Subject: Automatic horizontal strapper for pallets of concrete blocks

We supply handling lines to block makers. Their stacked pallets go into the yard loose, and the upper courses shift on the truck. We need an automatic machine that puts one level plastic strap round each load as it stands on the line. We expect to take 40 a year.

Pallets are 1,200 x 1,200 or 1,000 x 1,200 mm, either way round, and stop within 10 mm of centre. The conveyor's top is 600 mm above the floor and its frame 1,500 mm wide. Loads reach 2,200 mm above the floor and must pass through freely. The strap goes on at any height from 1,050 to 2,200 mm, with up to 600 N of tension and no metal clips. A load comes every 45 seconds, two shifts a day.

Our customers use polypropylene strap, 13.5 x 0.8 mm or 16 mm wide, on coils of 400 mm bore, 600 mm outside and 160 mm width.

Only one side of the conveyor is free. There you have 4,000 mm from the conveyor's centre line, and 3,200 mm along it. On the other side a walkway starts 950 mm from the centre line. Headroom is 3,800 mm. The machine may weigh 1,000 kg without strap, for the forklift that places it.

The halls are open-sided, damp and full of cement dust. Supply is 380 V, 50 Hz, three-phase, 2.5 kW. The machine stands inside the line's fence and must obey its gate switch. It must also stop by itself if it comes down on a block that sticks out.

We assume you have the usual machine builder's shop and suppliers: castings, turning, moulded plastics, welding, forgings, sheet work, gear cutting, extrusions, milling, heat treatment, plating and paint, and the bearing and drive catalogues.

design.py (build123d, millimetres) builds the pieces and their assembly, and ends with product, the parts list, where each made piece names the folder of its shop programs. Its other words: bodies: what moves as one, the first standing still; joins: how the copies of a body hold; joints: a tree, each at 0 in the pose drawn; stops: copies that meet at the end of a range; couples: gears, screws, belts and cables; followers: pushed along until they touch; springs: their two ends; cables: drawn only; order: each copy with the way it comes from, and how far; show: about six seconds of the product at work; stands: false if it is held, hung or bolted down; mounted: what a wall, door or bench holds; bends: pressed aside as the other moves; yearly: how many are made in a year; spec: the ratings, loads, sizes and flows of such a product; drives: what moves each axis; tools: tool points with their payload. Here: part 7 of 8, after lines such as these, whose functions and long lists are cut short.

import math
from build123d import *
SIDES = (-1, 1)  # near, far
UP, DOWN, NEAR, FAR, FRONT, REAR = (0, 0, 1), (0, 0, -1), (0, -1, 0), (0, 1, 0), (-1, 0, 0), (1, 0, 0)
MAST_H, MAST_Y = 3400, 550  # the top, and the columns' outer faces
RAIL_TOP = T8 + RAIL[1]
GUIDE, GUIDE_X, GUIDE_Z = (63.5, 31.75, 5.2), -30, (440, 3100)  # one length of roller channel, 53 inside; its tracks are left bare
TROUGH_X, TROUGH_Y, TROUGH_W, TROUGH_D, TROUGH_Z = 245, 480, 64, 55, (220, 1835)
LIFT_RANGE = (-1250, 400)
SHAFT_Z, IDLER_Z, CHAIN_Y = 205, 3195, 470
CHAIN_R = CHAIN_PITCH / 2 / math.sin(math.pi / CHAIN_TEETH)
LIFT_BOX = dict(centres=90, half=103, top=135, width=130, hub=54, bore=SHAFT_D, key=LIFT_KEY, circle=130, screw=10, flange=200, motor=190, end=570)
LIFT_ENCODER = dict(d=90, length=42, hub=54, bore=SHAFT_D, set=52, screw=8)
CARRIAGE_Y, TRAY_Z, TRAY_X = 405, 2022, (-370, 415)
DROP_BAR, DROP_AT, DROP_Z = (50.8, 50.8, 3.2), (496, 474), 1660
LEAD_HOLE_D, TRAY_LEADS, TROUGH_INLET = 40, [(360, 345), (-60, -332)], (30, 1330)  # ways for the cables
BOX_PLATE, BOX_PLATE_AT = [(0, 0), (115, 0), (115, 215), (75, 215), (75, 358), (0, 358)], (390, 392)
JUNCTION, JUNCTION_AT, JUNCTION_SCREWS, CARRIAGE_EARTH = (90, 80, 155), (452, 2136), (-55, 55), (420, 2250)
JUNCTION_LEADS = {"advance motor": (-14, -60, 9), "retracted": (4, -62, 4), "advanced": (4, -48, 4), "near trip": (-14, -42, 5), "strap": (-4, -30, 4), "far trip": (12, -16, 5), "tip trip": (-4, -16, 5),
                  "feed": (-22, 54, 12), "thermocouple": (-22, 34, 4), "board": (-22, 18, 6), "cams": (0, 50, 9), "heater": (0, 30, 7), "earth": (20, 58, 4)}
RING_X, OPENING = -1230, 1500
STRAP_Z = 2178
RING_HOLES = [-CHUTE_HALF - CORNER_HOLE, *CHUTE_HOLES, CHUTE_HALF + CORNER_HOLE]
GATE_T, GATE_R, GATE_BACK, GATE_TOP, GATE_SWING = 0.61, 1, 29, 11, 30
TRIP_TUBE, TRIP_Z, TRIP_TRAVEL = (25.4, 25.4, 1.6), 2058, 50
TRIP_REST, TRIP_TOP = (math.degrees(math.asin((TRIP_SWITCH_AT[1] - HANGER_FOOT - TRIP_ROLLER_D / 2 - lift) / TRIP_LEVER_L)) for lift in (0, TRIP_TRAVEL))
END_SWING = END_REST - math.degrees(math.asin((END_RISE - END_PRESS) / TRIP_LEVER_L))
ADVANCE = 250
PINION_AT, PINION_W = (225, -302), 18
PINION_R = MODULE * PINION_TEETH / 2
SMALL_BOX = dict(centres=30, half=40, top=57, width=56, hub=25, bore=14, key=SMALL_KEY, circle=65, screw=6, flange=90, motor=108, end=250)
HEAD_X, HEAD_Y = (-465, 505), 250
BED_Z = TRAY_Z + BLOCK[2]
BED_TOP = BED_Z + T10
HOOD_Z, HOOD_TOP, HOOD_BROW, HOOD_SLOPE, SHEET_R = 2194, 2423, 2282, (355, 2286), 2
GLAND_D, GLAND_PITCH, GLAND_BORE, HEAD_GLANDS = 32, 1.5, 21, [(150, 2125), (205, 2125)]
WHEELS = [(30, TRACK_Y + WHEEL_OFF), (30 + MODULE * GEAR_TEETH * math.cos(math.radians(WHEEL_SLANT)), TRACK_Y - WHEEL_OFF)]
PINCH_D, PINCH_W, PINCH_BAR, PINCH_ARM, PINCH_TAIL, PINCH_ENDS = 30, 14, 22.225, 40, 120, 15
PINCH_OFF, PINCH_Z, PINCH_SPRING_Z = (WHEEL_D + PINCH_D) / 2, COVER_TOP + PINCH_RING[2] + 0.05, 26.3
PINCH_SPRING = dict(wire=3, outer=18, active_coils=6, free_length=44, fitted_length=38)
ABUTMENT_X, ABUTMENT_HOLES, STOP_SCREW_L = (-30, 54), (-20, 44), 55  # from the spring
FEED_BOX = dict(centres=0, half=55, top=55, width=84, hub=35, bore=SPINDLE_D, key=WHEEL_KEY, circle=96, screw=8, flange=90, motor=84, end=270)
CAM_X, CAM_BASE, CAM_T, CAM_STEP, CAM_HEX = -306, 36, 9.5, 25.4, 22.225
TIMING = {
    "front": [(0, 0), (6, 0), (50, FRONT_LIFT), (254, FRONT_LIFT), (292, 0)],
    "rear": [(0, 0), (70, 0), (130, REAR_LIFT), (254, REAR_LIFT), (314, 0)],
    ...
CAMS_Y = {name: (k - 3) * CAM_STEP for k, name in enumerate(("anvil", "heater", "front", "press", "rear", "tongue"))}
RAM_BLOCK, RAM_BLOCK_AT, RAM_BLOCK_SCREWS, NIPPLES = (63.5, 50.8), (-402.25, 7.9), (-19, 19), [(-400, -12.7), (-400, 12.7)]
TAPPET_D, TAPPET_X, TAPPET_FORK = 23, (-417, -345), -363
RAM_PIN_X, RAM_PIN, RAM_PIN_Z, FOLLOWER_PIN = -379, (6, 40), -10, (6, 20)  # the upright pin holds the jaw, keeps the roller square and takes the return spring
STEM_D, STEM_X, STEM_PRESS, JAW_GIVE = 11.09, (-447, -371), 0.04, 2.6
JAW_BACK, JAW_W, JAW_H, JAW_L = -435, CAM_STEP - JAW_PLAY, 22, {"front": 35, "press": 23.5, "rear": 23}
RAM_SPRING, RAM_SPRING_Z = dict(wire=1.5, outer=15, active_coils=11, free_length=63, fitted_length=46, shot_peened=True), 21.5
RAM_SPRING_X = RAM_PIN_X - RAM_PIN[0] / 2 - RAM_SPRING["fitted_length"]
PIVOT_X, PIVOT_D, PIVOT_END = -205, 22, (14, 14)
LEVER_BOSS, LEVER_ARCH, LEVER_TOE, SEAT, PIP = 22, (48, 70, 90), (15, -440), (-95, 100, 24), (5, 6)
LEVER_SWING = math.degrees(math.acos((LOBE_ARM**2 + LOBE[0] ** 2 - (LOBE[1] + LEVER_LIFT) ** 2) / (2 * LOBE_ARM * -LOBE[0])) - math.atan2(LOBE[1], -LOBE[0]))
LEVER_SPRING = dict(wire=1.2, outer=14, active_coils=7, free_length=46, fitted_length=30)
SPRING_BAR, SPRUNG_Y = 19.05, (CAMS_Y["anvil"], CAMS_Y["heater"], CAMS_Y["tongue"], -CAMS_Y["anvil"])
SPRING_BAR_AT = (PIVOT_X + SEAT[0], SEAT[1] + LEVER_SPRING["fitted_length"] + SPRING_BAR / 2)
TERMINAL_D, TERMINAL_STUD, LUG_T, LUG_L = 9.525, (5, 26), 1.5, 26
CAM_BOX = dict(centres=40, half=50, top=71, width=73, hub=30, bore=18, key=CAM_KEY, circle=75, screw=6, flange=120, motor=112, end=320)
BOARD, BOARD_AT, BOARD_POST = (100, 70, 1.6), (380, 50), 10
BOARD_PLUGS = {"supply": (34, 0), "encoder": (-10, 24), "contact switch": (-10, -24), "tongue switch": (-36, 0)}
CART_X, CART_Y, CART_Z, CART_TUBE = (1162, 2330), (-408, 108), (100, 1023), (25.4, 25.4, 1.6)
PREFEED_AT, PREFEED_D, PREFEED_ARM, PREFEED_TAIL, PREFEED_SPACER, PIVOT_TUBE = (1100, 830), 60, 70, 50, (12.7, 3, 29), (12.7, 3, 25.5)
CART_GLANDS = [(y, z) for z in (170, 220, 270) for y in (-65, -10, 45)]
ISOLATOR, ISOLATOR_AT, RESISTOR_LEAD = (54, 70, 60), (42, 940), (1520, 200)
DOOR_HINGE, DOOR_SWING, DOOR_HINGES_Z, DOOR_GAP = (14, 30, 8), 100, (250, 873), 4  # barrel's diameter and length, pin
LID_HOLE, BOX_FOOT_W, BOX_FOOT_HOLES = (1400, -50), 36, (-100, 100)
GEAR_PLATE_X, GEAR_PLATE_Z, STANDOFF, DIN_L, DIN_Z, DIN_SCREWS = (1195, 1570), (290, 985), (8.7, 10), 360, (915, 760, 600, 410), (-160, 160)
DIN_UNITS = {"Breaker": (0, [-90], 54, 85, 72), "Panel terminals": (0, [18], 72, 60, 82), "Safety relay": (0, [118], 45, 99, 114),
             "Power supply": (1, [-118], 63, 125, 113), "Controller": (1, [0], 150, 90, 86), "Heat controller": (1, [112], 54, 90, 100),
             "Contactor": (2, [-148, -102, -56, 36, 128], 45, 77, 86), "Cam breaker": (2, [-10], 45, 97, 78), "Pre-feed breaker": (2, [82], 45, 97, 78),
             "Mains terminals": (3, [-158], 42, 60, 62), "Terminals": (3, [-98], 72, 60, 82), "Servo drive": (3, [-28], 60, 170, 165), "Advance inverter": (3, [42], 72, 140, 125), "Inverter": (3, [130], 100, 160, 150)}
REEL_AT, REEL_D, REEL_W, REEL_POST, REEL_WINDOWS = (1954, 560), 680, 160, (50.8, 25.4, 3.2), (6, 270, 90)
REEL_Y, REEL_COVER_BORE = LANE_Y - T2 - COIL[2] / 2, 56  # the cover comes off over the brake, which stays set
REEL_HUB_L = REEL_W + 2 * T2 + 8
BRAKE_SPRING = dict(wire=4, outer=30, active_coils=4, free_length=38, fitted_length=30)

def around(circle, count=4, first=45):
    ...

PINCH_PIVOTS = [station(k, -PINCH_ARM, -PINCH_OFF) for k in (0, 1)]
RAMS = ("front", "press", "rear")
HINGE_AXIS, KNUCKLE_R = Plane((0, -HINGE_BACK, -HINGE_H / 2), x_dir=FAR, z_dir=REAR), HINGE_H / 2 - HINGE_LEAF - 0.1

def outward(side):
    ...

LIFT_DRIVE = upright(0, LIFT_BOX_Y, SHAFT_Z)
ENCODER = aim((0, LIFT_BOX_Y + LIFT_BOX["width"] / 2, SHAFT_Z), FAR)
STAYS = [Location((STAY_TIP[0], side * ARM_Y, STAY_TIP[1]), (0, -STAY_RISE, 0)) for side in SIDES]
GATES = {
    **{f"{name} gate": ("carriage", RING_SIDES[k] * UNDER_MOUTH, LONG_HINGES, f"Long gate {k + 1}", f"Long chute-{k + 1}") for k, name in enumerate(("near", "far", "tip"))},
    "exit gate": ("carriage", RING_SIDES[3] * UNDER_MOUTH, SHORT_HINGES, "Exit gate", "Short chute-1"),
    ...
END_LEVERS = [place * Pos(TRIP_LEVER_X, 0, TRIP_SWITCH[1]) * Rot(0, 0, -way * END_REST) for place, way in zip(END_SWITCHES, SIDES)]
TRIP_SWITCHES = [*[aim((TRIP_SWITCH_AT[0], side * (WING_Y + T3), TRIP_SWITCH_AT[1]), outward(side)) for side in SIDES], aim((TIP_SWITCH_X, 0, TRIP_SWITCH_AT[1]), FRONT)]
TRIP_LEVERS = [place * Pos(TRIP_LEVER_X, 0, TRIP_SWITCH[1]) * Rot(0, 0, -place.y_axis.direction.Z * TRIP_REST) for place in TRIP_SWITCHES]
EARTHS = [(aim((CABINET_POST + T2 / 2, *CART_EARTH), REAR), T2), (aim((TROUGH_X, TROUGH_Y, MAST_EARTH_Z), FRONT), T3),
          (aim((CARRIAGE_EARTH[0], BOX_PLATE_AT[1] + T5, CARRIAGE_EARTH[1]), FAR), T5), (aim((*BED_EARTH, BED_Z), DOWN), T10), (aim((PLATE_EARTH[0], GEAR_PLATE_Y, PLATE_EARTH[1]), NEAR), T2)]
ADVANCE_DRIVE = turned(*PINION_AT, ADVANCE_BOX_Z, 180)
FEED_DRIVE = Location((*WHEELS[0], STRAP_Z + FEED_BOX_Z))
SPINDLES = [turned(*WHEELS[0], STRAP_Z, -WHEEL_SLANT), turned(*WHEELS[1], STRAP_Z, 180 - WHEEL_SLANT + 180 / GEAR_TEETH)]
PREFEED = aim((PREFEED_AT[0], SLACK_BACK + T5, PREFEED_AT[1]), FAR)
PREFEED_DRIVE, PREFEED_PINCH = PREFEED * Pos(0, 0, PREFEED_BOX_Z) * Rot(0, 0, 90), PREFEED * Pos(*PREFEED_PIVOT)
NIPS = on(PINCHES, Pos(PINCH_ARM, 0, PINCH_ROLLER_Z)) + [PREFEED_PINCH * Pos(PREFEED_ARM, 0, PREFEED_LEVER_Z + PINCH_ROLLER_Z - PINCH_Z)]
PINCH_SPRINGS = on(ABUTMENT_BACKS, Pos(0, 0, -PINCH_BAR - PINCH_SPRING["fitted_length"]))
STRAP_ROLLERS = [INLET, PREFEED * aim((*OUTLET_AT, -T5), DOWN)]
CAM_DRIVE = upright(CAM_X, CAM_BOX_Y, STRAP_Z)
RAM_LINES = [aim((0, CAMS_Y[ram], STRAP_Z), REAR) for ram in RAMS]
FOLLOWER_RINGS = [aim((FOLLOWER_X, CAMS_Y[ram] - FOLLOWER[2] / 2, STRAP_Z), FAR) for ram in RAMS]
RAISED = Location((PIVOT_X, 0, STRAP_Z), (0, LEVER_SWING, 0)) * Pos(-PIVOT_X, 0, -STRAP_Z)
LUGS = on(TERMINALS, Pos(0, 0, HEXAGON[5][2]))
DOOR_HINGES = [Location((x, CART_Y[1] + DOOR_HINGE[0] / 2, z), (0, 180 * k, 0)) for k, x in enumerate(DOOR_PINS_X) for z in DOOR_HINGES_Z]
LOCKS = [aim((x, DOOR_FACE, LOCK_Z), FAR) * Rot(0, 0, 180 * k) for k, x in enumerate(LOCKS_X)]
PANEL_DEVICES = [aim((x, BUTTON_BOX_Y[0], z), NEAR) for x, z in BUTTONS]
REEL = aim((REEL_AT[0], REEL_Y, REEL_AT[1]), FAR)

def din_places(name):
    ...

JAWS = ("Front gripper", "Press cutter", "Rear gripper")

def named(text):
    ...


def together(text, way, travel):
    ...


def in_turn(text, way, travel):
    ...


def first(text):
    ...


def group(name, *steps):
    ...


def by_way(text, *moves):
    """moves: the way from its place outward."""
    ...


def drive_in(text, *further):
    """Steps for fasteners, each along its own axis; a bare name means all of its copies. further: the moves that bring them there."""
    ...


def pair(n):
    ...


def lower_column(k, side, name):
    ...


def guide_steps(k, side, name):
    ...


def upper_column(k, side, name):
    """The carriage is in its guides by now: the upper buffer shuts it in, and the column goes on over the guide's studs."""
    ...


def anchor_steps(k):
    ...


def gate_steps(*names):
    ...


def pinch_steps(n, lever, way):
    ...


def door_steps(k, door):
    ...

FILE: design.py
def spindle_steps(k, name):
    return group(f"spindle{'AB'[k]}", first(name), together(f"Spindle inner ring {2 * k + 1}, Spindle outer ring {2 * k + 1}", DOWN, 90), in_turn(f"Bearing spacer {k + 1}", DOWN, 90),
                 together(f"Spindle inner ring {2 * k + 2}, Spindle outer ring {2 * k + 2}", DOWN, 60), in_turn(f"Spindle housing {k + 1}", DOWN, 90))


def out_of_column(side, drop):
    return (0, 0, -drop), (0, -side * 250, 0), (1500, 0, 0)


RAIL_UNITS = [", ".join(f"{name} 1-{len(along)}" for name, (rail, along, *_) in DIN_UNITS.items() if rail == k) for k in range(len(DIN_Z))]
HEATER_WAY = RAISED.x_axis.direction
UNDER_TRAY = (0, 0, -250), (1500, 0, 0)
KEY_WAYS = [place.x_axis.direction for place in SPINDLES]
BASE_STEPS = group("base", first("Base rail 1"), in_turn("Base tie 1 2, Base rail 2", FAR, 100), in_turn("Floor beam", FRONT, 100), together("Anchor sleeve 1-4", UP, 55), in_turn("Rear foot 1 2", DOWN, 50), in_turn("Foot rib 1 2, Column pad 1 2", UP, 100), in_turn("Low gusset 1", NEAR, 50), in_turn("Low gusset 2", FAR, 50))
CARRIAGE_STEPS = group(
    "carriage", first("Tray"), in_turn("Tray side 1 2, Tray cross 1 2, Drop bar", DOWN, 50), in_turn("Box plate", UP, 50),
    in_turn("Side plate 1, Roller stub 1 2, Anchor web 1 2, Anchor lug 1 2", NEAR, 50), in_turn("Side plate 2, Roller stub 3 4, Anchor web 3 4, Anchor lug 3 4", FAR, 50),
    in_turn("Beam, Wing tube 1 2, Wing post 1 2, Wing web 1 2, Arm pad 1 2", FRONT, 100), in_turn("Shelf 1 2, Wing end 1", NEAR, 30), in_turn("Shelf 3 4, Wing end 2", FAR, 30), in_turn("Stay horn 1 2", UP, 50),
    in_turn("Guide roller 1 2", NEAR, 30), in_turn("Guide roller 3 4", FAR, 30), *[anchor_steps(k) for k in range(4)], in_turn("Pinion bush", UP, 20),
    drive_in("Earth bolt 3"), in_turn("Earth nut 3", NEAR, 30), in_turn("Junction box", NEAR, 50), drive_in("Junction screw"), in_turn("Grommet 2", FAR, 20), together("Grommet 3 4", UP, 900))
DECK_STEPS = group(
    "deck", first("Deck"), spindle_steps(0, "Drive spindle"), spindle_steps(1, "Short spindle"), in_turn("@spindleA, @spindleB", DOWN, 180), drive_in("Housing screw"),
    in_turn("Wheel key 1 2 5", KEY_WAYS[0], 8), in_turn("Wheel key 3 4", KEY_WAYS[1], 8), in_turn("Spur gear 1", DOWN, 40), drive_in("Gear set screw 1"), in_turn("Spur gear 2", DOWN, 40), drive_in("Gear set screw 2"),
    in_turn("Strap wheel 1", UP, 160), drive_in("Wheel set screw 1"), in_turn("Strap wheel 2", UP, 40), drive_in("Wheel set screw 2"),
    in_turn("Outer guide, Inner guide", UP, 170), drive_in("Track screw 1-3"), in_turn("Feed cover", UP, 170), together("Pinch ring 1 2", UP, 10),
    *[group(f"pinch{'AB'[n - 1]}", pinch_steps(n, f"Pinch lever {n}", DOWN), drive_in(f"Release rod {n}"), in_turn(f"Release lock nut {n}", way, 85)) for n, way in ((1, FAR), (2, NEAR))], in_turn("@pinchA, @pinchB", UP, 60),
    together("Shoulder screw 1 2", UP, 70), in_turn("Abutment 1", FAR, 50), in_turn("Abutment 2", NEAR, 50), drive_in("Abutment screw"), together("Pinch spring 1 2", UP, 40),
    drive_in("Pinch stop screw 1 2, Release washer, Release nut"), gate_steps("nose gate 1"))
RAM_STEPS = group(
    "rams", first("Ram block"), together("Grease nipple 1 2", UP, 10), together("Ram spring 1-3", REAR, 65),
    *[group(f"tappet{'ABC'[n - 1]}", first(f"Tappet {n}"), together(f"Cam roller {n}, Cam roller ring {n}", REAR, 25), in_turn(f"Roller pin {n}", FAR, 25)) for n in (1, 2, 3)], in_turn("@tappetA, @tappetB, @tappetC", REAR, 60),
    *[group(f"jaw{'ABC'[k]}", first(name), in_turn(f"Jaw stem {k + 1}, Disc spring stack {k + 1}", REAR, 70)) for k, name in enumerate(JAWS)], in_turn("@jawA, @jawB, @jawC", FRONT, 70), together("Ram pin 1-3", UP, 50))
HEATER_STEPS = group(
    "heater", first("Heater lever"), in_turn("Blade holder", -HEATER_WAY, 20), drive_in("Holder screw"), together("Blade terminal 1 2", -HEATER_WAY, 30), drive_in("Terminal nut 1 2"), together("Cable lug 1 2", HEATER_WAY, 15),
    drive_in("Terminal nut 3 4"), group("blade", first("Heater blade"), in_turn("Thermocouple", HEATER_WAY, 10)), in_turn("@blade", -HEATER_WAY, 20), drive_in("Blade screw"))
SEAL_STEPS = group(
    "seal", first("Camshaft"), in_turn("Press cam, Short spacer 4, Front cam, Short spacer 3, Heater cam, Short spacer 2, Anvil cam, Short spacer 1", NEAR, 140),
    in_turn("Short spacer 5, Rear cam, Short spacer 6, Tongue cam, Long spacer", FAR, 260), together("Cam inner ring 1, Cam outer ring 1", NEAR, 20), together("Cam inner ring 2, Cam outer ring 2", FAR, 160),
    RAM_STEPS, in_turn("@rams", FRONT, 100), HEATER_STEPS, group("levers", first("Pivot shaft"), in_turn("Pivot spacer, @heater, Lever spacer 2, Anvil lever 1, Lever spacer 1", NEAR, 170)), in_turn("@levers", UP, 150),
    in_turn("Tongue lever, Lever spacer 3, Anvil lever 2, Lever spacer 4", FAR, 220), in_turn("Tongue", FRONT, 20), drive_in("Tongue screw"), in_turn("Tongue switch", FRONT, 20), drive_in("Tongue switch screw"),
    in_turn("Anvil", FRONT, 20), drive_in("Anvil screw"), in_turn("Near cheek", NEAR, 30), in_turn("Far cheek", FAR, 160), drive_in("Ram block screw"),
    together("Lever spring 1-4", UP, 60), in_turn("Spring bar", UP, 40), drive_in("Spring bar bolt, Spring guide screw"))
HOOD_STEPS = (
    together("Hood clip 1 3", NEAR, 20) + together("Hood clip 2 4", FAR, 20) + together("Hood clip 5 6", REAR, 20) + drive_in("Clip screw")
    + group("hood", first("Hood"), in_turn("Hood side 1", NEAR, 20), in_turn("Hood side 2", FAR, 20), drive_in("Hood nut 3-6")) + in_turn("@hood", UP, 200)
    + group("front hood", first("Front hood"), in_turn("Front hood side 1", NEAR, 20), in_turn("Front hood side 2", FAR, 20), drive_in("Hood nut 1 2")) + in_turn("@front hood", FRONT, 320)
    + together("Hood screw 1 3", NEAR, 15) + together("Hood screw 2 4", FAR, 15) + together("Hood screw 5 6", REAR, 15))
HEAD_STEPS = group(
    "head", first("Head bed"), together("Slide rail 1, Slide block 1 2", DOWN, 40), together("Slide rail 2, Slide block 3 4", DOWN, 40), drive_in("Block screw"), in_turn("Stop dog 1", DOWN, 40), drive_in("Rack screw 1 2"),
    together("Deck post 1-8", UP, 20), drive_in("Post screw"), DECK_STEPS, in_turn("@deck", UP, 150), drive_in("Deck screw, Nose screw 1 2"), SEAL_STEPS, in_turn("@seal", UP, 300), drive_in("Cheek bolt"),
    group("exit", first("Exit deck"), in_turn("Exit guide", UP, 20), drive_in("Track screw 4"), gate_steps("nose gate 2")), in_turn("@exit", FAR, 280), drive_in("Nose screw 3 4"),
    by_way("Track cover", (0, 0, 20), (0, -250, 0)), by_way("Exit cover", (0, 0, 20), (0, 250, 0)), together("Cover screw 1-4", UP, 35),
    group("feed drive", first("Feed motor, Feed output"), in_turn("Feed bracket", UP, 20), drive_in("Feed box screw")), in_turn("@feed drive", UP, 280), together("Feed foot bolt 1 2", UP, 300), in_turn("Cam key", REAR, 10),
    group("cam drive", first("Cam motor, Cam output"), in_turn("Cam bracket", NEAR, 140), drive_in("Cam box screw")), in_turn("@cam drive", FAR, 150), drive_in("Cam foot bolt"), by_way("Foot nut 1 2", (0, 0, 15), (0, 200, 0)),
    together("Cam encoder, Cam encoder hub", FAR, 40), drive_in("Cam encoder screw, Hub set screw, Earth bolt 4, Earth nut 4"),
    in_turn("Transformer", UP, 250), drive_in("Transformer screw"), together("Board post 1-4", UP, 10), in_turn("Head board", UP, 20), drive_in("Board screw"),
    group("front wall", first("Front wall"), in_turn("Contact switch", REAR, 60), by_way("Contact nut", (-60, 0, 0))), in_turn("@front wall, Bumper", FRONT, 80), drive_in("Bumper screw"),
    in_turn("Side wall 1", NEAR, 60), in_turn("Side wall 2", FAR, 60), in_turn("Rear wall", REAR, 20), drive_in("Wall screw"), in_turn("Rack", DOWN, 40), drive_in("Rack screw 3-5"),
    together("Gland 1 2", REAR, 15), together("Gland nut 1 2", FRONT, 15),
    group("inlet", first("Inlet flange"), in_turn("Inlet tube", FRONT, 120), in_turn("Inlet plate", REAR, 20), in_turn("Shroud", NEAR, 30), together("Strap roller 1, Roller core 1", NEAR, 30), drive_in("Roller screw 1")),
    in_turn("@inlet", REAR, 240), drive_in("Inlet bolt, Inlet nut"), HOOD_STEPS)
SLIDE_STEPS = (
    in_turn("@head", REAR, 1200) + drive_in("Rail screw", *UNDER_TRAY) + group("home stop", first("Home stop"), group("home screw", first("Home screw"), in_turn("Home nut", FRONT, 40)), in_turn("@home screw", REAR, 40))
    + in_turn("@home stop, Stop dog 2", FAR, 55) + drive_in("Stop screw", *UNDER_TRAY) + by_way("Advance switch 1 2", *UNDER_TRAY) + by_way("Switch nut 2 3", *UNDER_TRAY)
    + group("advance drive", first("Advance motor, Advance output"), by_way("Advance bracket", (0, 0, 4), (130, 0, 0)), drive_in("Advance box screw"),
            group("pinion", first("Pinion"), in_turn("Small key 1", FAR, 10)), in_turn("@pinion", DOWN, 80), drive_in("Shaft washer 1, Shaft screw 1"))
    + in_turn("@advance drive", UP, 700) + drive_in("Advance foot bolt", *UNDER_TRAY) + by_way("Foot nut 3 4", (0, 0, 12), (1500, 0, 0)))
RING_STEPS = (
    group("ring", first("Near arm"), in_turn("Tip tube, Ring stub 1, Far arm", FAR, 50), in_turn("Ring stub 2", NEAR, 50), in_turn("Arm flange 1 2", REAR, 30), in_turn("Arm cap 1 2", FRONT, 30), in_turn("Stay lug 1 2", UP, 30),
          in_turn("Hanger 1 2, Switch plate 1", NEAR, 30), in_turn("Hanger 3, Pilot hanger, Switch plate 2", FAR, 30), in_turn("Switch plate 3", DOWN, 30))
    + in_turn("@ring", FRONT, 300) + drive_in("Arm bolt 1 3 5 7", (0, 0, -300), (-2500, 0, 0)) + drive_in("Arm bolt 2 4 6 8", (0, 0, 600), (-2500, 0, 0))
    + sum((group(f"stay{'AB'[k]}", first(f"Stay {k + 1}"), in_turn(f"Stay lock nut {k + 1}, Turnbuckle {k + 1}", -STAYS[k].x_axis.direction, 45)) for k in (0, 1)), []) + in_turn("@stayA, @stayB", UP, 100) + drive_in("Stay bolt, Stay nut")
    + together(f"Tip spacer 1-{len(RING_HOLES)}", DOWN, 30) + group("entry", first("Entry chute"), in_turn("Strap switch, Switch nut 4", REAR, 45)) + in_turn("Long chute 1-3, Short chute, @entry, Chute corner 1-4", DOWN, 60)
    + drive_in("Chute screw, Tip screw") + gate_steps(*[name for name, (body, *_) in GATES.items() if body == "carriage"])
    + sum((together(f"Trip switch {n}, Trip lever {n}", way, 30) for n, way in ((1, NEAR), (2, FAR), (3, FRONT))), []) + drive_in("Switch screw") + drive_in("Switch screw nut", (0, 0, -300)))
TRIP_STEPS = (
    group("trip frame", first("Trip rail 1"), in_turn("Trip cross 1 2, Trip link 1, Trip inner rail 1 2, Trip link 2, Trip rail 2, Hanger boss 1-4", UP, 40), in_turn("Trip post 1 2, Trip bar", DOWN, 40), drive_in("Hanger rod"),
          together("Frame nut 1-4", UP, 160), together("Stop nut 1-4", UP, 95), together("Hanger washer 1-4", UP, 85), together("Hanger sleeve 1-4", UP, 80))
    + in_turn("@trip frame", DOWN, 200) + drive_in("Hanger washer 5-8, Hanger nut"))
REEL_STEPS = group("reel", first("Reel hub"), in_turn("Reel disc", NEAR, 20), in_turn("Reel pin 1-3", FAR, 30), in_turn("Reel bush 1", NEAR, 30), in_turn("Reel bush 2", FAR, 30))
COIL_STEPS = in_turn("Strap coil, Reel cover", FAR, 350) + together("Star knob 1-3", FAR, 200)
PANEL_STEPS = group(
    "button box", first("Button box"), in_turn("Box foot 1 2", DOWN, 20), in_turn("Button box back", FAR, 20), in_turn("Button box end 1", FRONT, 20), in_turn("Button box end 2", REAR, 20),
    together("Tower pole, Blue tier, Green tier, Amber tier, Red tier", UP, 20), in_turn("Button nut 18", DOWN, 300),
    together("Green lamp 1-3, Yellow lamp, White lamp, Blue button, Red button, Selector 1-7, Start button, Stop button, Emergency stop", NEAR, 50), by_way("Button nut 1-17", (0, 50, 0), (8, 0, 0), (0, 0, -300)))
PREFEED_STEPS = group(
    "pre-feed", first("Pre-feed plate"), drive_in("Pre-feed screw"), in_turn("Pivot tube, Lever washer", FAR, 40), group("pinchC", pinch_steps(3, "Pre-feed lever", NEAR)), in_turn("@pinchC, Abutment 3", FAR, 60),
    drive_in("Pivot washer, Pre-feed lock nut"), in_turn("Pinch spring 3", FAR, 40), drive_in("Pinch stop screw 3"), together("Pre-feed spacer 1-4", FAR, 10), together("Pre-feed motor, Pre-feed output", FAR, 30),
    drive_in("Pre-feed box screw"), group("pre-feed wheel", first("Pre-feed wheel"), in_turn("Small key 2", DOWN, 10)), in_turn("@pre-feed wheel", NEAR, 120), drive_in("Shaft washer 2, Shaft screw 2"),
    together("Strap roller 2, Roller core 2", NEAR, 30), drive_in("Roller screw 2"))
GEAR_STEPS = group(
    "gear", first("Gear plate"), drive_in("Earth bolt 5, Earth nut 5"), together(f"DIN rail 1-{len(DIN_Z)}", FAR, 20), drive_in("DIN rail screw"), *[together(units, FAR, 20) for units in RAIL_UNITS])
CART_STEPS = group(
    "cart", first("Cart rail 1"), in_turn("Cart cross 1, End cross 1, Reel cross 1, Cart rail 2", FAR, 30), in_turn("Castor plate 1-4", DOWN, 20), drive_in("Castor nut"), in_turn("Cart floor, Braking resistor", UP, 30),
    drive_in("Resistor bolt, Resistor nut"), group("wall", first("Cabinet wall"), together("Plate standoff 1-4", NEAR, 15)),
    in_turn("Cart post 1-4, Door post 1 2, Reel post, @wall, Partition, Door rail, Cart rail 3, Cart cross 2, End cross 2, Reel cross 2", UP, 30), in_turn("Reel axle", NEAR, 300), in_turn("Brake plate", FAR, 280),
    in_turn("Cart front end", FRONT, 30), in_turn("Strap tube", FRONT, 460),
    group("slack box", first("Slack back"), together("Pre-feed stud 1-4", NEAR, 20), in_turn("Level tab", FAR, 20), in_turn("Slack edge, Slack side", NEAR, 30)), in_turn("@slack box", FRONT, 30),
    in_turn("Cart lid", UP, 20), in_turn("Cart side, Cart sill", NEAR, 20), together("Castor 1-4", DOWN, 25), PREFEED_STEPS, in_turn("@pre-feed", FAR, 60), drive_in("Pre-feed nut"), in_turn("Level switch, Switch nut 5", FAR, 60),
    PANEL_STEPS, in_turn("@button box", UP, 20), drive_in("Box screw 1 3", (0, 0, -60), (1300, 0, 0)), drive_in("Box screw 2 4", (0, 0, -60), (0, 300, 0)),
    together("Gland 3-11", FRONT, 15), by_way("Gland nut 3-11", (60, 0, 0), (0, 300, 0)), by_way("Gland 12", (0, -20, 0), (0, 0, 600), (0, -400, 0)), in_turn("Gland nut 12", FAR, 300),
    GEAR_STEPS, in_turn("@gear", FAR, 300), together("Plate screw 1-4", FAR, 300), by_way("Earth bolt 1", (40, 0, 0), (0, 300, 0)), drive_in("Earth nut 1", (0, 300, 0)),
    by_way("Isolator", (40, 0, 0), (0, 200, 0)), in_turn("Isolator handle", FRONT, 20), in_turn("Brake pad", FAR, 350), REEL_STEPS, in_turn("@reel", FAR, 350),
    *[together(name, FAR, 200) for name in ("Thrust washer", "Brake spring", "Brake washer", "Brake nut")], COIL_STEPS,
    in_turn("Cart rear end", REAR, 20), drive_in("End screw"), in_turn("Cart door", NEAR, 20), drive_in("Door screw"), door_steps(0, "Cabinet door"), door_steps(1, "Reel door"))
ORDER = (
    BASE_STEPS + first("@base")
    + group("far foot", lower_column(1, 1, "Far"), guide_steps(1, 1, "Far")) + in_turn("@far foot", UP, 100) + drive_in("Sole washer 5-8, Sole bolt 5-8")
    + group("cross shaft", first("Cross shaft"), in_turn("Shaft key 1 2", REAR, 15), in_turn("Sprocket 1", NEAR, 200), in_turn("Sprocket 2", FAR, 420), drive_in("Sprocket set screw")) + in_turn("@cross shaft", NEAR, 450)
    + group("near foot", lower_column(0, -1, "Near"), guide_steps(0, -1, "Near")) + in_turn("@near foot", NEAR, 250) + drive_in("Sole washer 1-4, Sole bolt 1-4")
    + together("Flange housing 1, Flange ring 1", NEAR, 70) + together("Flange housing 2, Flange ring 2", FAR, 280) + drive_in("Flange washer, Flange bolt")
    + drive_in("Flange nut 1-4", *out_of_column(-1, -200)) + drive_in("Flange nut 5-8", *out_of_column(1, -200)) + drive_in("Ring set screw 1 2") + in_turn("Lift key", REAR, 15)
    + group("lift drive", first("Lift motor, Lift output"), in_turn("Torque arm", NEAR, 20), drive_in("Torque arm bolt")) + in_turn("@lift drive", FAR, 230) + drive_in("Torque post bolt")
    + together("Encoder, Encoder hub", FAR, 70) + drive_in("Encoder bolt, Ring set screw 3") + in_turn("Cross member", REAR, 20) + drive_in("Cross bolt, Cross nut")
    + CARRIAGE_STEPS + in_turn("@carriage", UP, 1500) + upper_column(1, 1, "Far") + upper_column(0, -1, "Near")
    + sum((in_turn(f"Idler pin {n}", outward(side), 150) + in_turn(f"Keeper {n}", UP, 30) + drive_in(f"Keeper bolt {pair(n)}") + drive_in(f"Keeper nut {pair(n)}", *out_of_column(side, 0)[1:])
           + together(f"Idler {n}, Idler ring {n}", outward(-side), 100) + in_turn(f"Idler bush {n}, Idler bracket {n}", outward(-side), 100) for n, side in zip((1, 2), SIDES)), [])
    + drive_in("Bracket bolt") + drive_in("Bracket nut 1-6", *out_of_column(-1, 300)) + drive_in("Bracket nut 7-12", *out_of_column(1, 300))
    + [{"put": [f"Chain-{n}"], "in_place": "threaded"} for n in (1, 2)] + in_turn("Lift switch, Switch nut 1", FAR, 50)
    + together("End switch 1, End lever 1", NEAR, 40) + together("End switch 2, End lever 2", NEAR, 40) + drive_in("End switch screw") + in_turn("Grommet 1", FAR, 20)
    + group("top frame", first("Top rail 1"), in_turn("Top tie 1 2, Top rail 2", FAR, 50)) + in_turn("@top frame", UP, 100) + together("Cap bolt 1-4", UP, 70)
    + in_turn("Top gusset 1", NEAR, 30) + in_turn("Top gusset 2", FAR, 30) + sum((drive_in(f"Gusset bolt {n}") + drive_in(f"Gusset nut {n}", (200, 0, 0)) for n in range(1, 7)), [])
    + together("Brace 1 2", REAR, 200) + together("Brace sleeve 1-4", FAR, 130) + together("Brace sleeve 5-8", NEAR, 130) + drive_in("Brace bolt, Brace nut")
    + HEAD_STEPS + SLIDE_STEPS + RING_STEPS + TRIP_STEPS + CART_STEPS + in_turn("@cart", REAR, 500))


def copies_in(steps):
    return [copy for step in steps for copy in (copies_in(step["steps"]) if "group" in step else step["put"]) if not copy.startswith("@")]


# ---------------------------------------------------------------- bodies and joins
TRIPS = {"near": "Trip rail-1", "far": "Trip rail-2", "tip": "Trip cross-1"}
ENDS, PINCHED, DOORS = {"lower": "Tray side-2", "upper": "Tray-1"}, ("tension", "feed", "pre-feed"), ("cabinet", "reel")

MOVERS = {
    "lift shaft": named("Cross shaft, Shaft key 1 2, Lift key, Sprocket 1 2, Sprocket set screw 1 2, Flange ring 1 2, Ring set screw 1-3, Lift output, Encoder hub"),
    "near idler": named("Idler 1"),
    "far idler": named("Idler 2"),
    "trip frame": copies_in(TRIP_STEPS),
    **{f"{name} trip lever": [f"Trip lever-{k + 1}"] for k, name in enumerate(TRIPS)},
    **{f"{name} end lever": [f"End lever-{k + 1}"] for k, name in enumerate(ENDS)},
    **{name: named(f"{sheets}, Hinge leaf {pair(k + 1)}") for k, (name, (_, _, _, sheets, _)) in enumerate(GATES.items())},
    "pinion": named("Pinion, Small key 1, Advance output, Shaft washer 1, Shaft screw 1"),
    "tension wheel": named("Drive spindle, Spindle inner ring 1 2, Wheel key 1 2 5, Strap wheel 1, Spur gear 1, Wheel set screw 1, Gear set screw 1, Feed output"),
    "feed wheel": named("Short spindle, Spindle inner ring 3 4, Wheel key 3 4, Strap wheel 2, Spur gear 2, Wheel set screw 2, Gear set screw 2"),
    "pre-feed wheel": named("Pre-feed wheel, Small key 2, Pre-feed output, Shaft washer 2, Shaft screw 2"),
    **{f"{name} pinch": named(f"Pinch lever {n}, Pinch stud {n}, Roller ring {n}, Release rod {n}, Release lock nut {n}, Release washer {n}, Release nut {n}") for n, name in zip((1, 2), PINCHED)},
    "pre-feed pinch": named("Pre-feed lever, Pinch stud 3, Roller ring 3"),
    **{f"{name} roller": [f"Pinch roller-{k + 1}"] for k, name in enumerate(PINCHED)},
    "inlet roller": named("Strap roller 1"),
    "outlet roller": named("Strap roller 2"),
    "camshaft": named("Camshaft, Anvil cam, Front cam, Press cam, Rear cam, Heater cam, Tongue cam, Short spacer 1-6, Long spacer, Cam inner ring 1 2, Cam key, Cam output, Cam encoder hub, Hub set screw"),
    **{f"{ram} ram": named(f"Tappet {n}, Cam roller ring {n}, Roller pin {n}, Ram pin {n}") for n, ram in enumerate(RAMS, 1)},
    **{f"{ram} cam roller": [f"Cam roller-{n}"] for n, ram in enumerate(RAMS, 1)},
    **{name.lower(): named(f"{name}, Jaw stem {n}") for n, name in enumerate(JAWS, 1)},
    "anvil": named("Anvil, Anvil lever 1 2, Anvil screw 1-4"),
    "heater": copies_in(HEATER_STEPS),
    "tongue": named("Tongue, Tongue lever, Tongue screw 1 2, Tongue switch, Tongue switch screw 1 2"),
    "reel": copies_in(REEL_STEPS + COIL_STEPS),
    **{f"{name} door": named(f"{name.capitalize()} door, {name.capitalize()} seal, Door barrel {pair(n)}, Lock housing {n}, Button nut {18 + n}") for n, name in enumerate(DOORS, 1)},
    **{f"{name} lock": named(f"Lock spindle {n}, Lock cam {n}, Lock screw {n}") for n, name in enumerate(DOORS, 1)},
}
MOVING = {copy for body in MOVERS.values() for copy in body}
RAILS = named("Slide rail 1 2")
BODIES = {
    "mast": named("Base rail 1"),
    "carriage": [copy for copy in copies_in(CARRIAGE_STEPS + SLIDE_STEPS + RING_STEPS) if copy not in MOVING] + RAILS,
    "head": [copy for copy in copies_in(HEAD_STEPS) if copy not in MOVING and copy not in RAILS],
    **MOVERS,
}


def joined(how, *pairs):
    """Each pair is one copy and the copies that it is joined to."""
    return [[named(one)[0], other, how] for one, others in pairs for other in named(others)]


def both_sides(how, *pairs):
    """The same joins on each side: # stands for 1 or 2, and $ for that side's pair of four copies."""
    return [join for n, name in ((1, "Near"), (2, "Far")) for join in joined(how, *[[t.replace("#", str(n)).replace("$", pair(n)).replace("Side's", name) for t in texts] for texts in pairs])]


# Welds are MIG fillets, stitched on sheet; studs are arc-welded, and the gates, their hinges and the thermocouple are spot-welded.
JOINS = [
    *both_sides("weld", ("Base rail #", "Base tie 1 2, Floor beam, Rear foot #, Column pad #, Low gusset #"), ("Foot rib #", "Rear foot #"), ("Column sole #", "Side's lower column, Column gusset $"),
                ("Side's lower column", "Column gusset $, Bearing backer #"), ("Side's upper column", "Column cap #"), ("Top rail #", "Top tie 1 2"),
                ("Tray", "Tray side #, Tray cross #"), ("Side plate #", "Tray, Tray side #, Roller stub $, Anchor web $, Beam, Wing tube #, Shelf $"), ("Wing post #", "Beam, Wing tube #, Wing web #, Wing end #"),
                ("Beam", "Wing web #, Wing end #, Stay horn #"), ("Wing tube #", "Wing web #, Wing end #"), ("Arm pad #", "Wing tube #, Wing post #"),
                ("Side's arm", "Tip tube, Ring stub #, Arm flange #, Arm cap #, Stay lug #, Switch plate #"), ("Trip rail #", "Trip cross 1 2, Trip link #, Hanger boss $"), ("Trip inner rail #", "Trip cross 2, Trip link #, Trip post #"), ("Trip post #", "Trip bar"),
                ("Hood", "Hood side #"), ("Front hood", "Front hood side #"), ("Button box", "Button box end #, Box foot #"), ("Button box back", "Button box end #, Box foot #"), ("Door post #", "Cart rail 1, Door rail")),
    *joined("weld", ("Floor beam", "Anchor sleeve 1-4"), ("Near arm", "Hanger 1 2"), ("Far arm", "Hanger 3, Pilot hanger"), ("Tip tube", "Switch plate 3"), ("Guide 1", "Guide stud 1-8, Splice stud 1-4"), ("Guide 2", "Guide stud 9-16, Splice stud 5-8"),
            ("Far lower column", "Rung 1-4, End plate 1, Torque pad"), ("Torque pad", "Torque post"), ("Trough", "Rung 1-4"), ("Far upper column", "Sensor tab, End plate 2"), ("Tray", "Drop bar, Box plate"),
            ("Wing tube 1", "Shelf 1"), ("Wing tube 2", "Shelf 3"), ("Beam", "Shelf 2 4"), *[(f"Anchor lug {n}", f"Anchor web {pair((n + 1) // 2)}") for n in (1, 2, 3, 4)],
            *[(sheets.split(", ")[0], f"Hinge leaf {pair(n)}") for n, (_, _, _, sheets, _) in enumerate(GATES.values(), 1)], *[(f"Corner gate {n}", f"Corner lip {n}") for n in (1, 2, 3, 4)],
            ("Inlet flange", "Inlet tube, Inlet plate"), ("Inlet plate", "Shroud"), ("Heater blade", "Thermocouple"),
            ("Cart rail 1", "Cart post 1, Castor plate 1 2, Cart side, Cart sill, Reel cross 1"), ("Cart rail 2", "Cart post 2-4, Castor plate 3 4, Reel cross 1, Cart floor"), ("Cart rail 3", "Cart post 2-4, Cart cross 2, End cross 2, Reel cross 2, Cart lid"),
            ("Cart cross 1", "Cart rail 1 2, Cart floor"), ("End cross 1", "Cart rail 1 2, Cart floor"), ("Door rail", "Cart post 1, Cart cross 2, End cross 2, Reel cross 2, Cart lid"), ("Cart side", "Cart post 1, Door post 1"), ("Cart sill", "Door post 2"),
            ("Cart front end", "Cart post 1 2, Slack side, Slack back, Strap tube"), ("Slack edge", "Slack side, Slack back"), ("Slack back", "Level tab"),
            ("Cabinet wall", "Cart floor, Cart front end, Cart lid, Partition, Strap tube"), ("Partition", "Cart post 4, Cart floor"), ("Cart post 2", "Door pin 1 2"), ("Cart post 3", "Door pin 3 4"),
            ("Cabinet door", "Door barrel 1 2"), ("Reel door", "Door barrel 3 4"),
            *[(f"Castor plate {n}", f"Castor nut {n}") for n in (1, 2, 3, 4)], ("Reel post", "Reel cross 1 2, Reel axle, Brake plate"), ("Reel disc", "Reel hub, Reel pin 1-3")),
    *joined("glue", ("Brake plate", "Brake pad"), ("Cabinet door", "Cabinet seal"), ("Reel door", "Reel seal")),
    *joined("linked", *[(f"Connecting link {n}", f"Chain anchor {n}") for n in (1, 2, 3, 4)]),
    *joined("press", ("Trough", "Grommet 1"), ("Box plate", "Grommet 2"), ("Tray", "Grommet 3 4"), ("Reel hub", "Reel bush 1 2"), ("Drive spindle", "Spindle inner ring 1 2"), ("Short spindle", "Spindle inner ring 3 4"), ("Spindle housing 1", "Spindle outer ring 1 2"), ("Spindle housing 2", "Spindle outer ring 3 4"),
            ("Camshaft", "Cam inner ring 1 2"), ("Near cheek", "Cam outer ring 1"), ("Far cheek", "Cam outer ring 2")),
    *joined("press", ("Tray", "Pinion bush"), ("Cabinet wall", "Plate standoff 1-4"), ("Slack back", "Pre-feed stud 1-4"), ("Hood", "Hood nut 5 6"), *[(f"Connecting link {n}", f"Link plate {n}") for n in (1, 2, 3, 4)],
            *[(f"Tappet {n}", f"Roller pin {n}, Ram pin {n}") for n in (1, 2, 3)], *[(name, f"Jaw stem {n}") for n, name in enumerate(JAWS, 1)]),
    *joined("press", *[(f"Front hood side {n}", f"Hood nut {n}") for n in (1, 2)], *[(f"Hood side {n}", f"Hood nut {n + 2}") for n in (1, 2)]),
    *joined("clamp", *[(f"DIN rail {k + 1}", units) for k, units in enumerate(RAIL_UNITS)]),
]


# ---------------------------------------------------------------- motion
def joint(name, kind, parent, at, axis, travel=None, moves=None, **more):
    return {"name": name, "type": kind, "on": parent, "moves": moves or name, "at": list(at), "axis": list(axis), **({"range": list(travel)} if travel else {}), **more}


PINCH_OPEN, PREFEED_OPEN = (math.degrees(math.asin((PINCH_BAR + PINCH_SPRING["fitted_length"] - STOP_SCREW_L) / (tail + 4))) for tail in (PINCH_TAIL, PREFEED_TAIL))
JOINTS = [
    joint("lift", "slide", "mast", (GUIDE_X, 0, TRAY_Z), UP, LIFT_RANGE, "carriage"),
    joint("lift shaft", "hinge", "mast", (0, 0, SHAFT_Z), FAR),
    joint("near idler", "hinge", "mast", (0, -CHAIN_Y, IDLER_Z), FAR),
    joint("far idler", "hinge", "mast", (0, CHAIN_Y, IDLER_Z), FAR),
    joint("trip", "slide", "carriage", (RING_X, 0, TRIP_Z), UP, (0, TRIP_TRAVEL), "trip frame", holds_by="load"),
    *[joint(f"{name} trip lever", "hinge", "carriage", place.position, place.z_axis.direction * hand.y_axis.direction.Z, (0, TRIP_REST - TRIP_TOP)) for name, place, hand in zip(TRIPS, TRIP_LEVERS, TRIP_SWITCHES)],
    *[joint(f"{name} end lever", "hinge", "mast", place.position, outward(-way), (0, END_SWING)) for name, place, way in zip(ENDS, END_LEVERS, SIDES)],
    joint("advance", "slide", "carriage", (0, 0, BED_Z), FRONT, (0, ADVANCE), "head"),
    *[joint(name, "hinge", body, (seat * HINGE_AXIS.location).position, -seat.x_axis.direction, (0, GATE_SWING), holds_by=named(f"Hinge leaf {2 * k + 1}, Hinge base {2 * k + 1}")) for k, (name, (body, seat, *_)) in enumerate(GATES.items())],
    joint("pinion", "hinge", "carriage", (*PINION_AT, BED_Z), UP),
    joint("feed", "hinge", "head", (*WHEELS[0], STRAP_Z), UP, moves="tension wheel"),
    joint("feed wheel", "hinge", "head", (*WHEELS[1], STRAP_Z), UP),
    *[joint(f"{name} pinch", "hinge", "head", (*PINCH_PIVOTS[k], STRAP_Z + PINCH_Z), DOWN, (0, PINCH_OPEN)) for k, name in enumerate(("tension", "feed"))],
    joint("pre-feed", "hinge", "mast", PREFEED.position, FAR, moves="pre-feed wheel"),
    joint("pre-feed pinch", "hinge", "mast", PREFEED_PINCH.position, NEAR, (0, PREFEED_OPEN)),
    *[joint(f"{name} roller", "hinge", f"{name} pinch", place.position, place.z_axis.direction) for name, place in zip(PINCHED, NIPS)],
    *[joint(f"{name} roller", "hinge", body, place.position, FAR) for name, body, place in zip(("inlet", "outlet"), ("head", "mast"), STRAP_ROLLERS)],
    joint("seal", "hinge", "head", (CAM_X, 0, STRAP_Z), FAR, moves="camshaft"),
    *[joint(f"{ram} ram", "slide", "head", (RAM_BLOCK_AT[0], CAMS_Y[ram], STRAP_Z), FRONT, (0, max(lift for _, lift in TIMING[ram]))) for ram in RAMS],
    *[joint(f"{ram} cam roller", "hinge", f"{ram} ram", place.position, FAR) for ram, place in zip(RAMS, FOLLOWER_RINGS)],
    *[joint(name.lower(), "slide", f"{ram} ram", (RAM_PIN_X, CAMS_Y[ram], STRAP_Z), REAR, (0, JAW_GIVE)) for name, ram in zip(JAWS, RAMS)],
    joint("anvil", "hinge", "head", (PIVOT_X, 0, STRAP_Z), FAR, (0, LEVER_SWING)),
    *[joint(name, "hinge", "head", (PIVOT_X, CAMS_Y[name], STRAP_Z), FAR, (-LEVER_SWING, 0)) for name in ("heater", "tongue")],
    joint("reel", "hinge", "mast", (REEL_AT[0], REEL_Y, REEL_AT[1]), FAR, holds_by=["Brake pad-1", "Reel disc-1"]),
    *[joint(f"{name} door", "hinge", "mast", (place * Pos(0, 0, DOOR_HINGE[1] / 2)).position, place.z_axis.direction, (0, DOOR_SWING), after={f"{name} lock": 90}) for name, place in zip(DOORS, DOOR_HINGES[::2])],
    *[joint(f"{name} lock", "hinge", f"{name} door", place.position, FAR, holds_by=named(f"Lock spindle {n}, Lock housing {n}")) for n, (name, place) in enumerate(zip(DOORS, LOCKS), 1)],
]
COUPLES = [
    {"follows": "lift shaft", "drive": "lift", "ratio": math.degrees(1 / CHAIN_R), "between": ["Sprocket-1", "Connecting link-2"], "belt": "Chain-1"},
    {"follows": "near idler", "drive": "lift shaft", "between": ["Idler-1", "Sprocket-1"], "belt": "Chain-1"},
    {"follows": "far idler", "drive": "lift shaft", "between": ["Idler-2", "Sprocket-2"], "belt": "Chain-2"},
    {"follows": "pinion", "drive": "advance", "ratio": math.degrees(1 / PINION_R), "between": ["Pinion-1", "Rack-1"]},
    {"follows": "feed wheel", "drive": "feed", "ratio": -1, "between": ["Spur gear-2", "Spur gear-1"]},
    {"follows": "tension roller", "drive": "feed", "between": ["Pinch roller-1", "Strap wheel-1"], "friction": True},
    {"follows": "feed roller", "drive": "feed wheel", "between": ["Pinch roller-2", "Strap wheel-2"], "friction": True},
    {"follows": "pre-feed roller", "drive": "pre-feed", "between": ["Pinch roller-3", "Pre-feed wheel-1"], "friction": True},
]
FOLLOWERS = [
    *[{"joint": f"{ram} ram", "between": [f"Cam roller-{n}", f"{ram.capitalize()} cam-1"], "toward": -1} for n, ram in enumerate(RAMS, 1)],
    *[{"joint": name.lower(), "between": [f"{name}-1", "Anvil-1"], "toward": -1} for name in JAWS],
    {"joint": "anvil", "between": ["Anvil lever-1", "Anvil cam-1"], "toward": -1},
    {"joint": "heater", "between": ["Heater lever-1", "Heater cam-1"], "toward": -1},
    {"joint": "tongue", "between": ["Tongue lever-1", "Tongue cam-1"], "toward": -1},
    *[{"joint": f"{name} end lever", "between": [f"End lever-{n}", tray], "toward": -1} for n, (name, tray) in enumerate(ENDS.items(), 1)],
    *[{"joint": f"{name} trip lever", "between": [f"Trip lever-{k + 1}", rail], "toward": -1} for k, (name, rail) in enumerate(TRIPS.items())],
]


def spring(copy, place, size, start, end):
    return {"copy": copy, "from": [start, list(place.position)], "to": [end, list((place * Pos(0, 0, size["fitted_length"])).position)]}


SPRINGS = [
    *[spring(f"Ram spring-{k + 1}", RAM_LINES[k] * Pos(0, RAM_SPRING_Z, RAM_SPRING_X), RAM_SPRING, "head", f"{ram} ram") for k, ram in enumerate(RAMS)],
    *[spring(f"Disc spring stack-{k + 1}", RAM_LINES[k] * Pos(0, 0, JAW_BACK), {"fitted_length": TAPPET_X[0] - JAW_BACK}, JAWS[k].lower(), f"{ram} ram") for k, ram in enumerate(RAMS)],
    *[spring(f"Lever spring-{k + 1}", Pos(SPRING_BAR_AT[0], SPRUNG_Y[k], STRAP_Z + SEAT[1]), LEVER_SPRING, body, "head") for k, body in enumerate(("anvil", "heater", "tongue", "anvil"))],
    *[spring(f"Pinch spring-{k + 1}", PINCH_SPRINGS[k], PINCH_SPRING, f"{name} pinch", body) for k, (name, body) in enumerate(zip(PINCHED, ("head", "head", "mast")))],
    spring("Brake spring-1", REEL * Pos(0, 0, REEL_HUB_L + 3), BRAKE_SPRING, "mast", "mast"),
]
STOPS = [
    {"joint": "lift", "at": LIFT_RANGE[0], "between": ["Guide roller-1", "Buffer-1"]},
    {"joint": "lift", "at": LIFT_RANGE[1], "between": ["Guide roller-2", "Buffer-2"]},
    {"joint": "advance", "at": 0, "between": ["Stop dog-1", "Home screw-1"]},
    {"joint": "advance", "at": ADVANCE, "between": ["Stop dog-1", "Stop dog-2"]},
    {"joint": "trip", "at": 0, "between": ["Hanger washer-5", "Hanger-1"]},
    {"joint": "trip", "at": TRIP_TRAVEL, "between": ["Hanger washer-1", "Hanger-1"]},
    *[{"joint": name.lower(), "at": at, "between": [f"Jaw stem-{n}", f"Ram pin-{n}"]} for n, name in enumerate(JAWS, 1) for at in (0, JAW_GIVE)],
    *[{"joint": name, "at": 0, "between": [named(sheets)[-1], shuts_on]} for name, (_, _, _, sheets, shuts_on) in GATES.items()],
    *[{"joint": name, "at": GATE_SWING, "between": named(f"Hinge leaf {2 * k + 1}, Hinge base {2 * k + 1}")} for k, name in enumerate(GATES)],
    *[{"joint": f"{name} door", "at": DOOR_SWING, "between": named(f"Door barrel {2 * k + 1}, Door pin {2 * k + 1}")} for k, name in enumerate(DOORS)],
]
# Rated: motor torque x ratio x efficiency, within the gearbox's rating, over the sprocket's or pinion's radius.
DRIVES = [
    {"joint": "lift", "by": ["Lift motor-1", "Lift output-1"], "rated": 5000, "peak": 7500, "speed": 190, "brake": True},
    {"joint": "advance", "by": ["Advance motor-1", "Advance output-1"], "rated": 700, "peak": 1100, "speed": 100, "brake": True},
    {"joint": "feed", "by": ["Feed motor-1", "Feed output-1"], "rated": 11.3, "peak": 34, "speed": 3600},
    {"joint": "seal", "by": ["Cam motor-1", "Cam output-1"], "rated": 39, "peak": 70, "speed": 168, "brake": True},
    {"joint": "pre-feed", "by": ["Pre-feed motor-1", "Pre-feed output-1"], "rated": 3.5, "peak": 6, "speed": 1680},
]
SHOW = [
    {"move": {"lift": -900, "feed": -1440}, "seconds": 1.8},
    {"move": {"seal": 58}, "seconds": 0.3},
    {"move": {"feed": -1200, **{name: GATE_SWING for name in GATES}}, "seconds": 0.4},
    {"move": {"advance": 140, "feed": -720, **{name: 0 for name in GATES}}, "seconds": 0.8},
    {"move": {"seal": 316}, "seconds": 1},
    {"move": {"advance": 0}, "seconds": 0.6},
    {"move": {"seal": 360}, "seconds": 0.2},
    {"move": {"lift": 300, "pre-feed": -1440, "reel": -144}, "seconds": 1.8},
]

# ---------------------------------------------------------------- cables
def cable(d, *legs, finish="black rubber"):
    """Each leg is a body and the corners of the cable's way on it. Corners are rounded to 3.2 d, or to 3.2 times a corner's fourth number."""
    way, through = [(body, Vector(*tuple(p)[:3]), max((d, *tuple(p)[3:]))) for body, *points in legs for p in points], []
    for k, (body, p, thickest) in enumerate(way):
        ways = [(b[1] - a[1]).normalized() for a, b in zip(way[max(k - 1, 0):], way[max(k, 1):k + 2])]
        reach = 3.2 * thickest * math.tan(math.radians(ways[0].get_angle(ways[-1])) / 2)
        for spot, heading in [(p - ways[0] * reach, ways[0]), (p + ways[-1] * reach, ways[-1])] if reach > 0.1 else [(p, ways[0])]:
            through.append([body, [round(v, 2) for v in spot], [round(v, 4) for v in heading]])
    return {"d": d, "finish": finish, "through": through}


def terminal(name, side, x=0, y=-55, out=20, copy=0):
    """From a DIN unit's upper (1) or lower (-1) terminals, straight out."""
    at = din_places(name)[copy].position + Vector(x, 0, side * DIN_UNITS[name][3] / 2)
    return [(at.X, y, at.Z), (at.X, y, at.Z + side * out)]


def to_loom(start):
    return [*start, (start[1][0], LOOM_Y, start[1][2])]


def link(d, start, end, finish="grey rubber"):
    """Wires between two units, by the loom in front of them."""
    return cable(d, ("mast", *to_loom(start), *to_loom(end)[::-1]), finish=finish)


def through_gland(start, gland, y=0, z=0):
    """From a terminal down to one of the cart's glands, and out through it at the offset y, z: straight from the lowest rail, else by the loom."""
    gy, gz = CART_GLANDS[gland][0] + y, CART_GLANDS[gland][1] + z
    x = start[0][0]
    inside = [(x, gy, start[0][2])] if start[0][2] < DIN_Z[-1] else [*to_loom(start), (x, LOOM_Y, gz)]
    return [*inside, (x, gy, gz), (CART_X[0] - 67, gy, gz)]


def to_mast(way, aside, above, beyond=None):
    """On from a gland, under the slack box and along the conduit, at the offset aside and above in it, to behind the mast."""
    inside = [(px + nx * aside, py + ny * aside, pz + above, CONDUIT_D) for (px, py, pz), (nx, ny) in zip(CONDUIT, CONDUIT_ACROSS)]
    return [*way, (CONDUIT[0][0] + 5 - aside, -85, 88 + above), inside[0][:3], *inside[1:-1], (inside[-1][0], beyond or BEHIND_MAST, inside[-1][2])]


def up_the_mast(way, aside, above, x, z, *end):
    """A thin lead by the conduit, and up behind the far column at x."""
    return cable(4, ("mast", *to_mast(way, aside, above), (x, BEHIND_MAST, CONDUIT_Z + above), (x, BEHIND_MAST, z), *end), finish="grey rubber")


def terminal_box(place, box, side, on_face=False):
    """The gland on the motor's terminal box, toward the fan (1) or the gearbox (-1)."""
    neck, d = box["half"] + 15, box["motor"]
    x = neck + 6 + 0.31 * (box["end"] - neck) + side * 0.275 * d
    return tuple((place * Pos(x, box["centres"] + (0 if on_face else 0.59 * d), 0.59 * d if on_face else 0)).position)


def carriage_trunk(k, way):
    """Up behind the trough, in by its inlet, through the carrier and the drop bar to the junction box."""
    x, (u, v) = CONDUIT_X, around(TRUNK_D + 2.4, 3, 90)[k]
    behind, inlet = BEHIND_MAST - 4 - v, TROUGH_INLET[1] + v + 2
    return cable(TRUNK_D, ("mast", *to_mast(way, u, v, behind), (x + u, behind, 1000), (x + u, behind + 50, inlet), (x + u, TROUGH_Y + v, inlet), (x + u, TROUGH_Y + v, CARRIER_Z), (x + u, TROUGH_Y + v, CARRIER_LOOP + u, 31)),
                 ("carriage", (DROP_AT[0] - u, DROP_AT[1] + v, CARRIER_LOOP + u, 31), (DROP_AT[0] - u, DROP_AT[1] + v, DROP_Z), (DROP_AT[0] - u, DROP_AT[1] + v, TRAY_Z + 20),
                  (JUNCTION_AT[0] - u, DROP_AT[1] + v, JUNCTION_AT[1] + v), (JUNCTION_AT[0] - u, BOX_PLATE_AT[1] - JUNCTION[1] + 4, JUNCTION_AT[1] + v)))


def from_junction(lead, x):
    """From a terminal in the junction box, out by the lead's entry to x."""
    y, z, _ = JUNCTION_LEADS[lead]
    return [(JUNCTION_AT[0] + JUNCTION[0] / 2 - 4, JUNCTION_Y + y, JUNCTION_AT[1] + z), (x, JUNCTION_Y + y, JUNCTION_AT[1] + z)]


def junction_lead(lead, *way, finish="grey rubber"):
    return cable(JUNCTION_LEADS[lead][2], ("carriage", *way), finish=finish)


def under_tray(lead, x, depth):
    start = from_junction(lead, TRAY_LEADS[0][0] + x)
    return [*start, (*start[1][:2], TRAY_Z - depth)]


def to_near_side(lead, x, depth, u, v, z):
    """Down through the tray, across under it, and up through its near hole at the offset u, v, to the height z."""
    up = (TRAY_LEADS[1][0] + u, TRAY_LEADS[1][1] + v)
    return [*under_tray(lead, x, depth), (TRAY_LEADS[0][0] + x, up[1], TRAY_Z - depth), (*up, TRAY_Z - depth), (*up, z)]


def to_earth(k, *way):
    """The way's end, onto the nut of an earth bolt."""
    place, t = EARTHS[k]
    return [*way, *[(place * Pos(0, 0, -z)).position for z in (50, 20)]]


def to_head(k, lead, gland, u, v, *inside, end=(), finish="black rubber"):
    """In a loop over the junction box, and through one of the head's glands at the offset u, v."""
    top, back = HOOD_TOP - 60 + 10 * k, HEAD_X[1] + 70 + 9 * k
    start, (y, z) = from_junction(lead, 364 - 11 * k), (HEAD_GLANDS[gland][0] + u, HEAD_GLANDS[gland][1] + v)
    return cable(JUNCTION_LEADS[lead][2], ("carriage", *start, (*start[1][:2], top), (back, start[1][1], top)),
                 ("head", (back, y, z), (HEAD_X[1] - 20, y, z), *[(px, y if py is None else py, z if pz is None else pz) for px, py, pz in inside]), *end, finish=finish)


def plug(name):
    return tuple(a + b for a, b in zip(BOARD_AT, BOARD_PLUGS[name]))


def board_lead(name, d, *way, end=()):
    return cable(d, ("head", (*plug(name), BOARD_TOP), (*plug(name), LEAD_Z), *way), *end, finish="grey rubber")


def panel_lead(k, place, behind):
    """From a panel device's contacts through the lid to the terminals."""
    (u, v), start, corner = around(40, len(PANEL_DEVICES) + 1)[k], (place * Pos(0, 0, -behind)).position, (place * Pos(0, 0, -behind - 60)).position
    hole, end = (LID_HOLE[0] + u, LID_HOLE[1] + v), terminal("Panel terminals", 1, 3.6 * k - 31, out=45)
    return cable(4, ("mast", start, corner, (*hole, corner.Z), (*hole, CART_Z[1] - 20), (*end[1][:2], end[0][2] + 15), end[0]), finish="grey rubber")


LOOM_Y, FLOOR_LAY, BEHIND_MAST, CARRIER_Z, CARRIER_LOOP = 88, 7, MAST_Y + 22, 1235, 920
TRUNK_D, LEAD_Z, OVER_CAMS, EARTH_WIRE, STRAP = 14, 2100, STRAP_Z + 175, "green rubber", "#f3e58a plastic"
CONDUIT_D, CONDUIT_X, CONDUIT_Z = 45, TROUGH_X + TROUGH_INLET[0], RAIL_TOP + 24
CONDUIT = [(1045, -325, 135), (880, -490, CONDUIT_Z), (CONDUIT_X, -490, CONDUIT_Z), (CONDUIT_X, TROUGH_Y, CONDUIT_Z)]
CONDUIT_ACROSS = [(-0.7, 0.7), (-0.4, 1), (1, 1), (1, 0)]
JUNCTION_Y, BOARD_TOP = BOX_PLATE_AT[1] - JUNCTION[1] / 2, BED_TOP + BOARD_POST + BOARD[2]
ENCODER_Y = ENCODER.position.Y + LIFT_ENCODER["length"] / 2
ISOLATOR_ENDS = [[(CART_X[0] + ISOLATOR[2] - 12, ISOLATOR_AT[0] + side * 15, ISOLATOR_AT[1] - ISOLATOR[1] / 2 - z) for z in (0, 30 - 10 * side)] for side in SIDES]
LIFT_GLAND, ADVANCE_GLAND = terminal_box(LIFT_DRIVE, LIFT_BOX, 1), terminal_box(ADVANCE_DRIVE, SMALL_BOX, 1, True)
FEED_GLAND, CAM_GLAND = terminal_box(FEED_DRIVE, FEED_BOX, 1, True), terminal_box(CAM_DRIVE, CAM_BOX, 1)
PREFEED_GLAND = terminal_box(PREFEED_DRIVE, SMALL_BOX, 1, True)
LUG_ENDS = [[(place * Pos(0, LUG_L + y, LUG_T / 2)).position for y in (70, 0)] for place in LUGS]
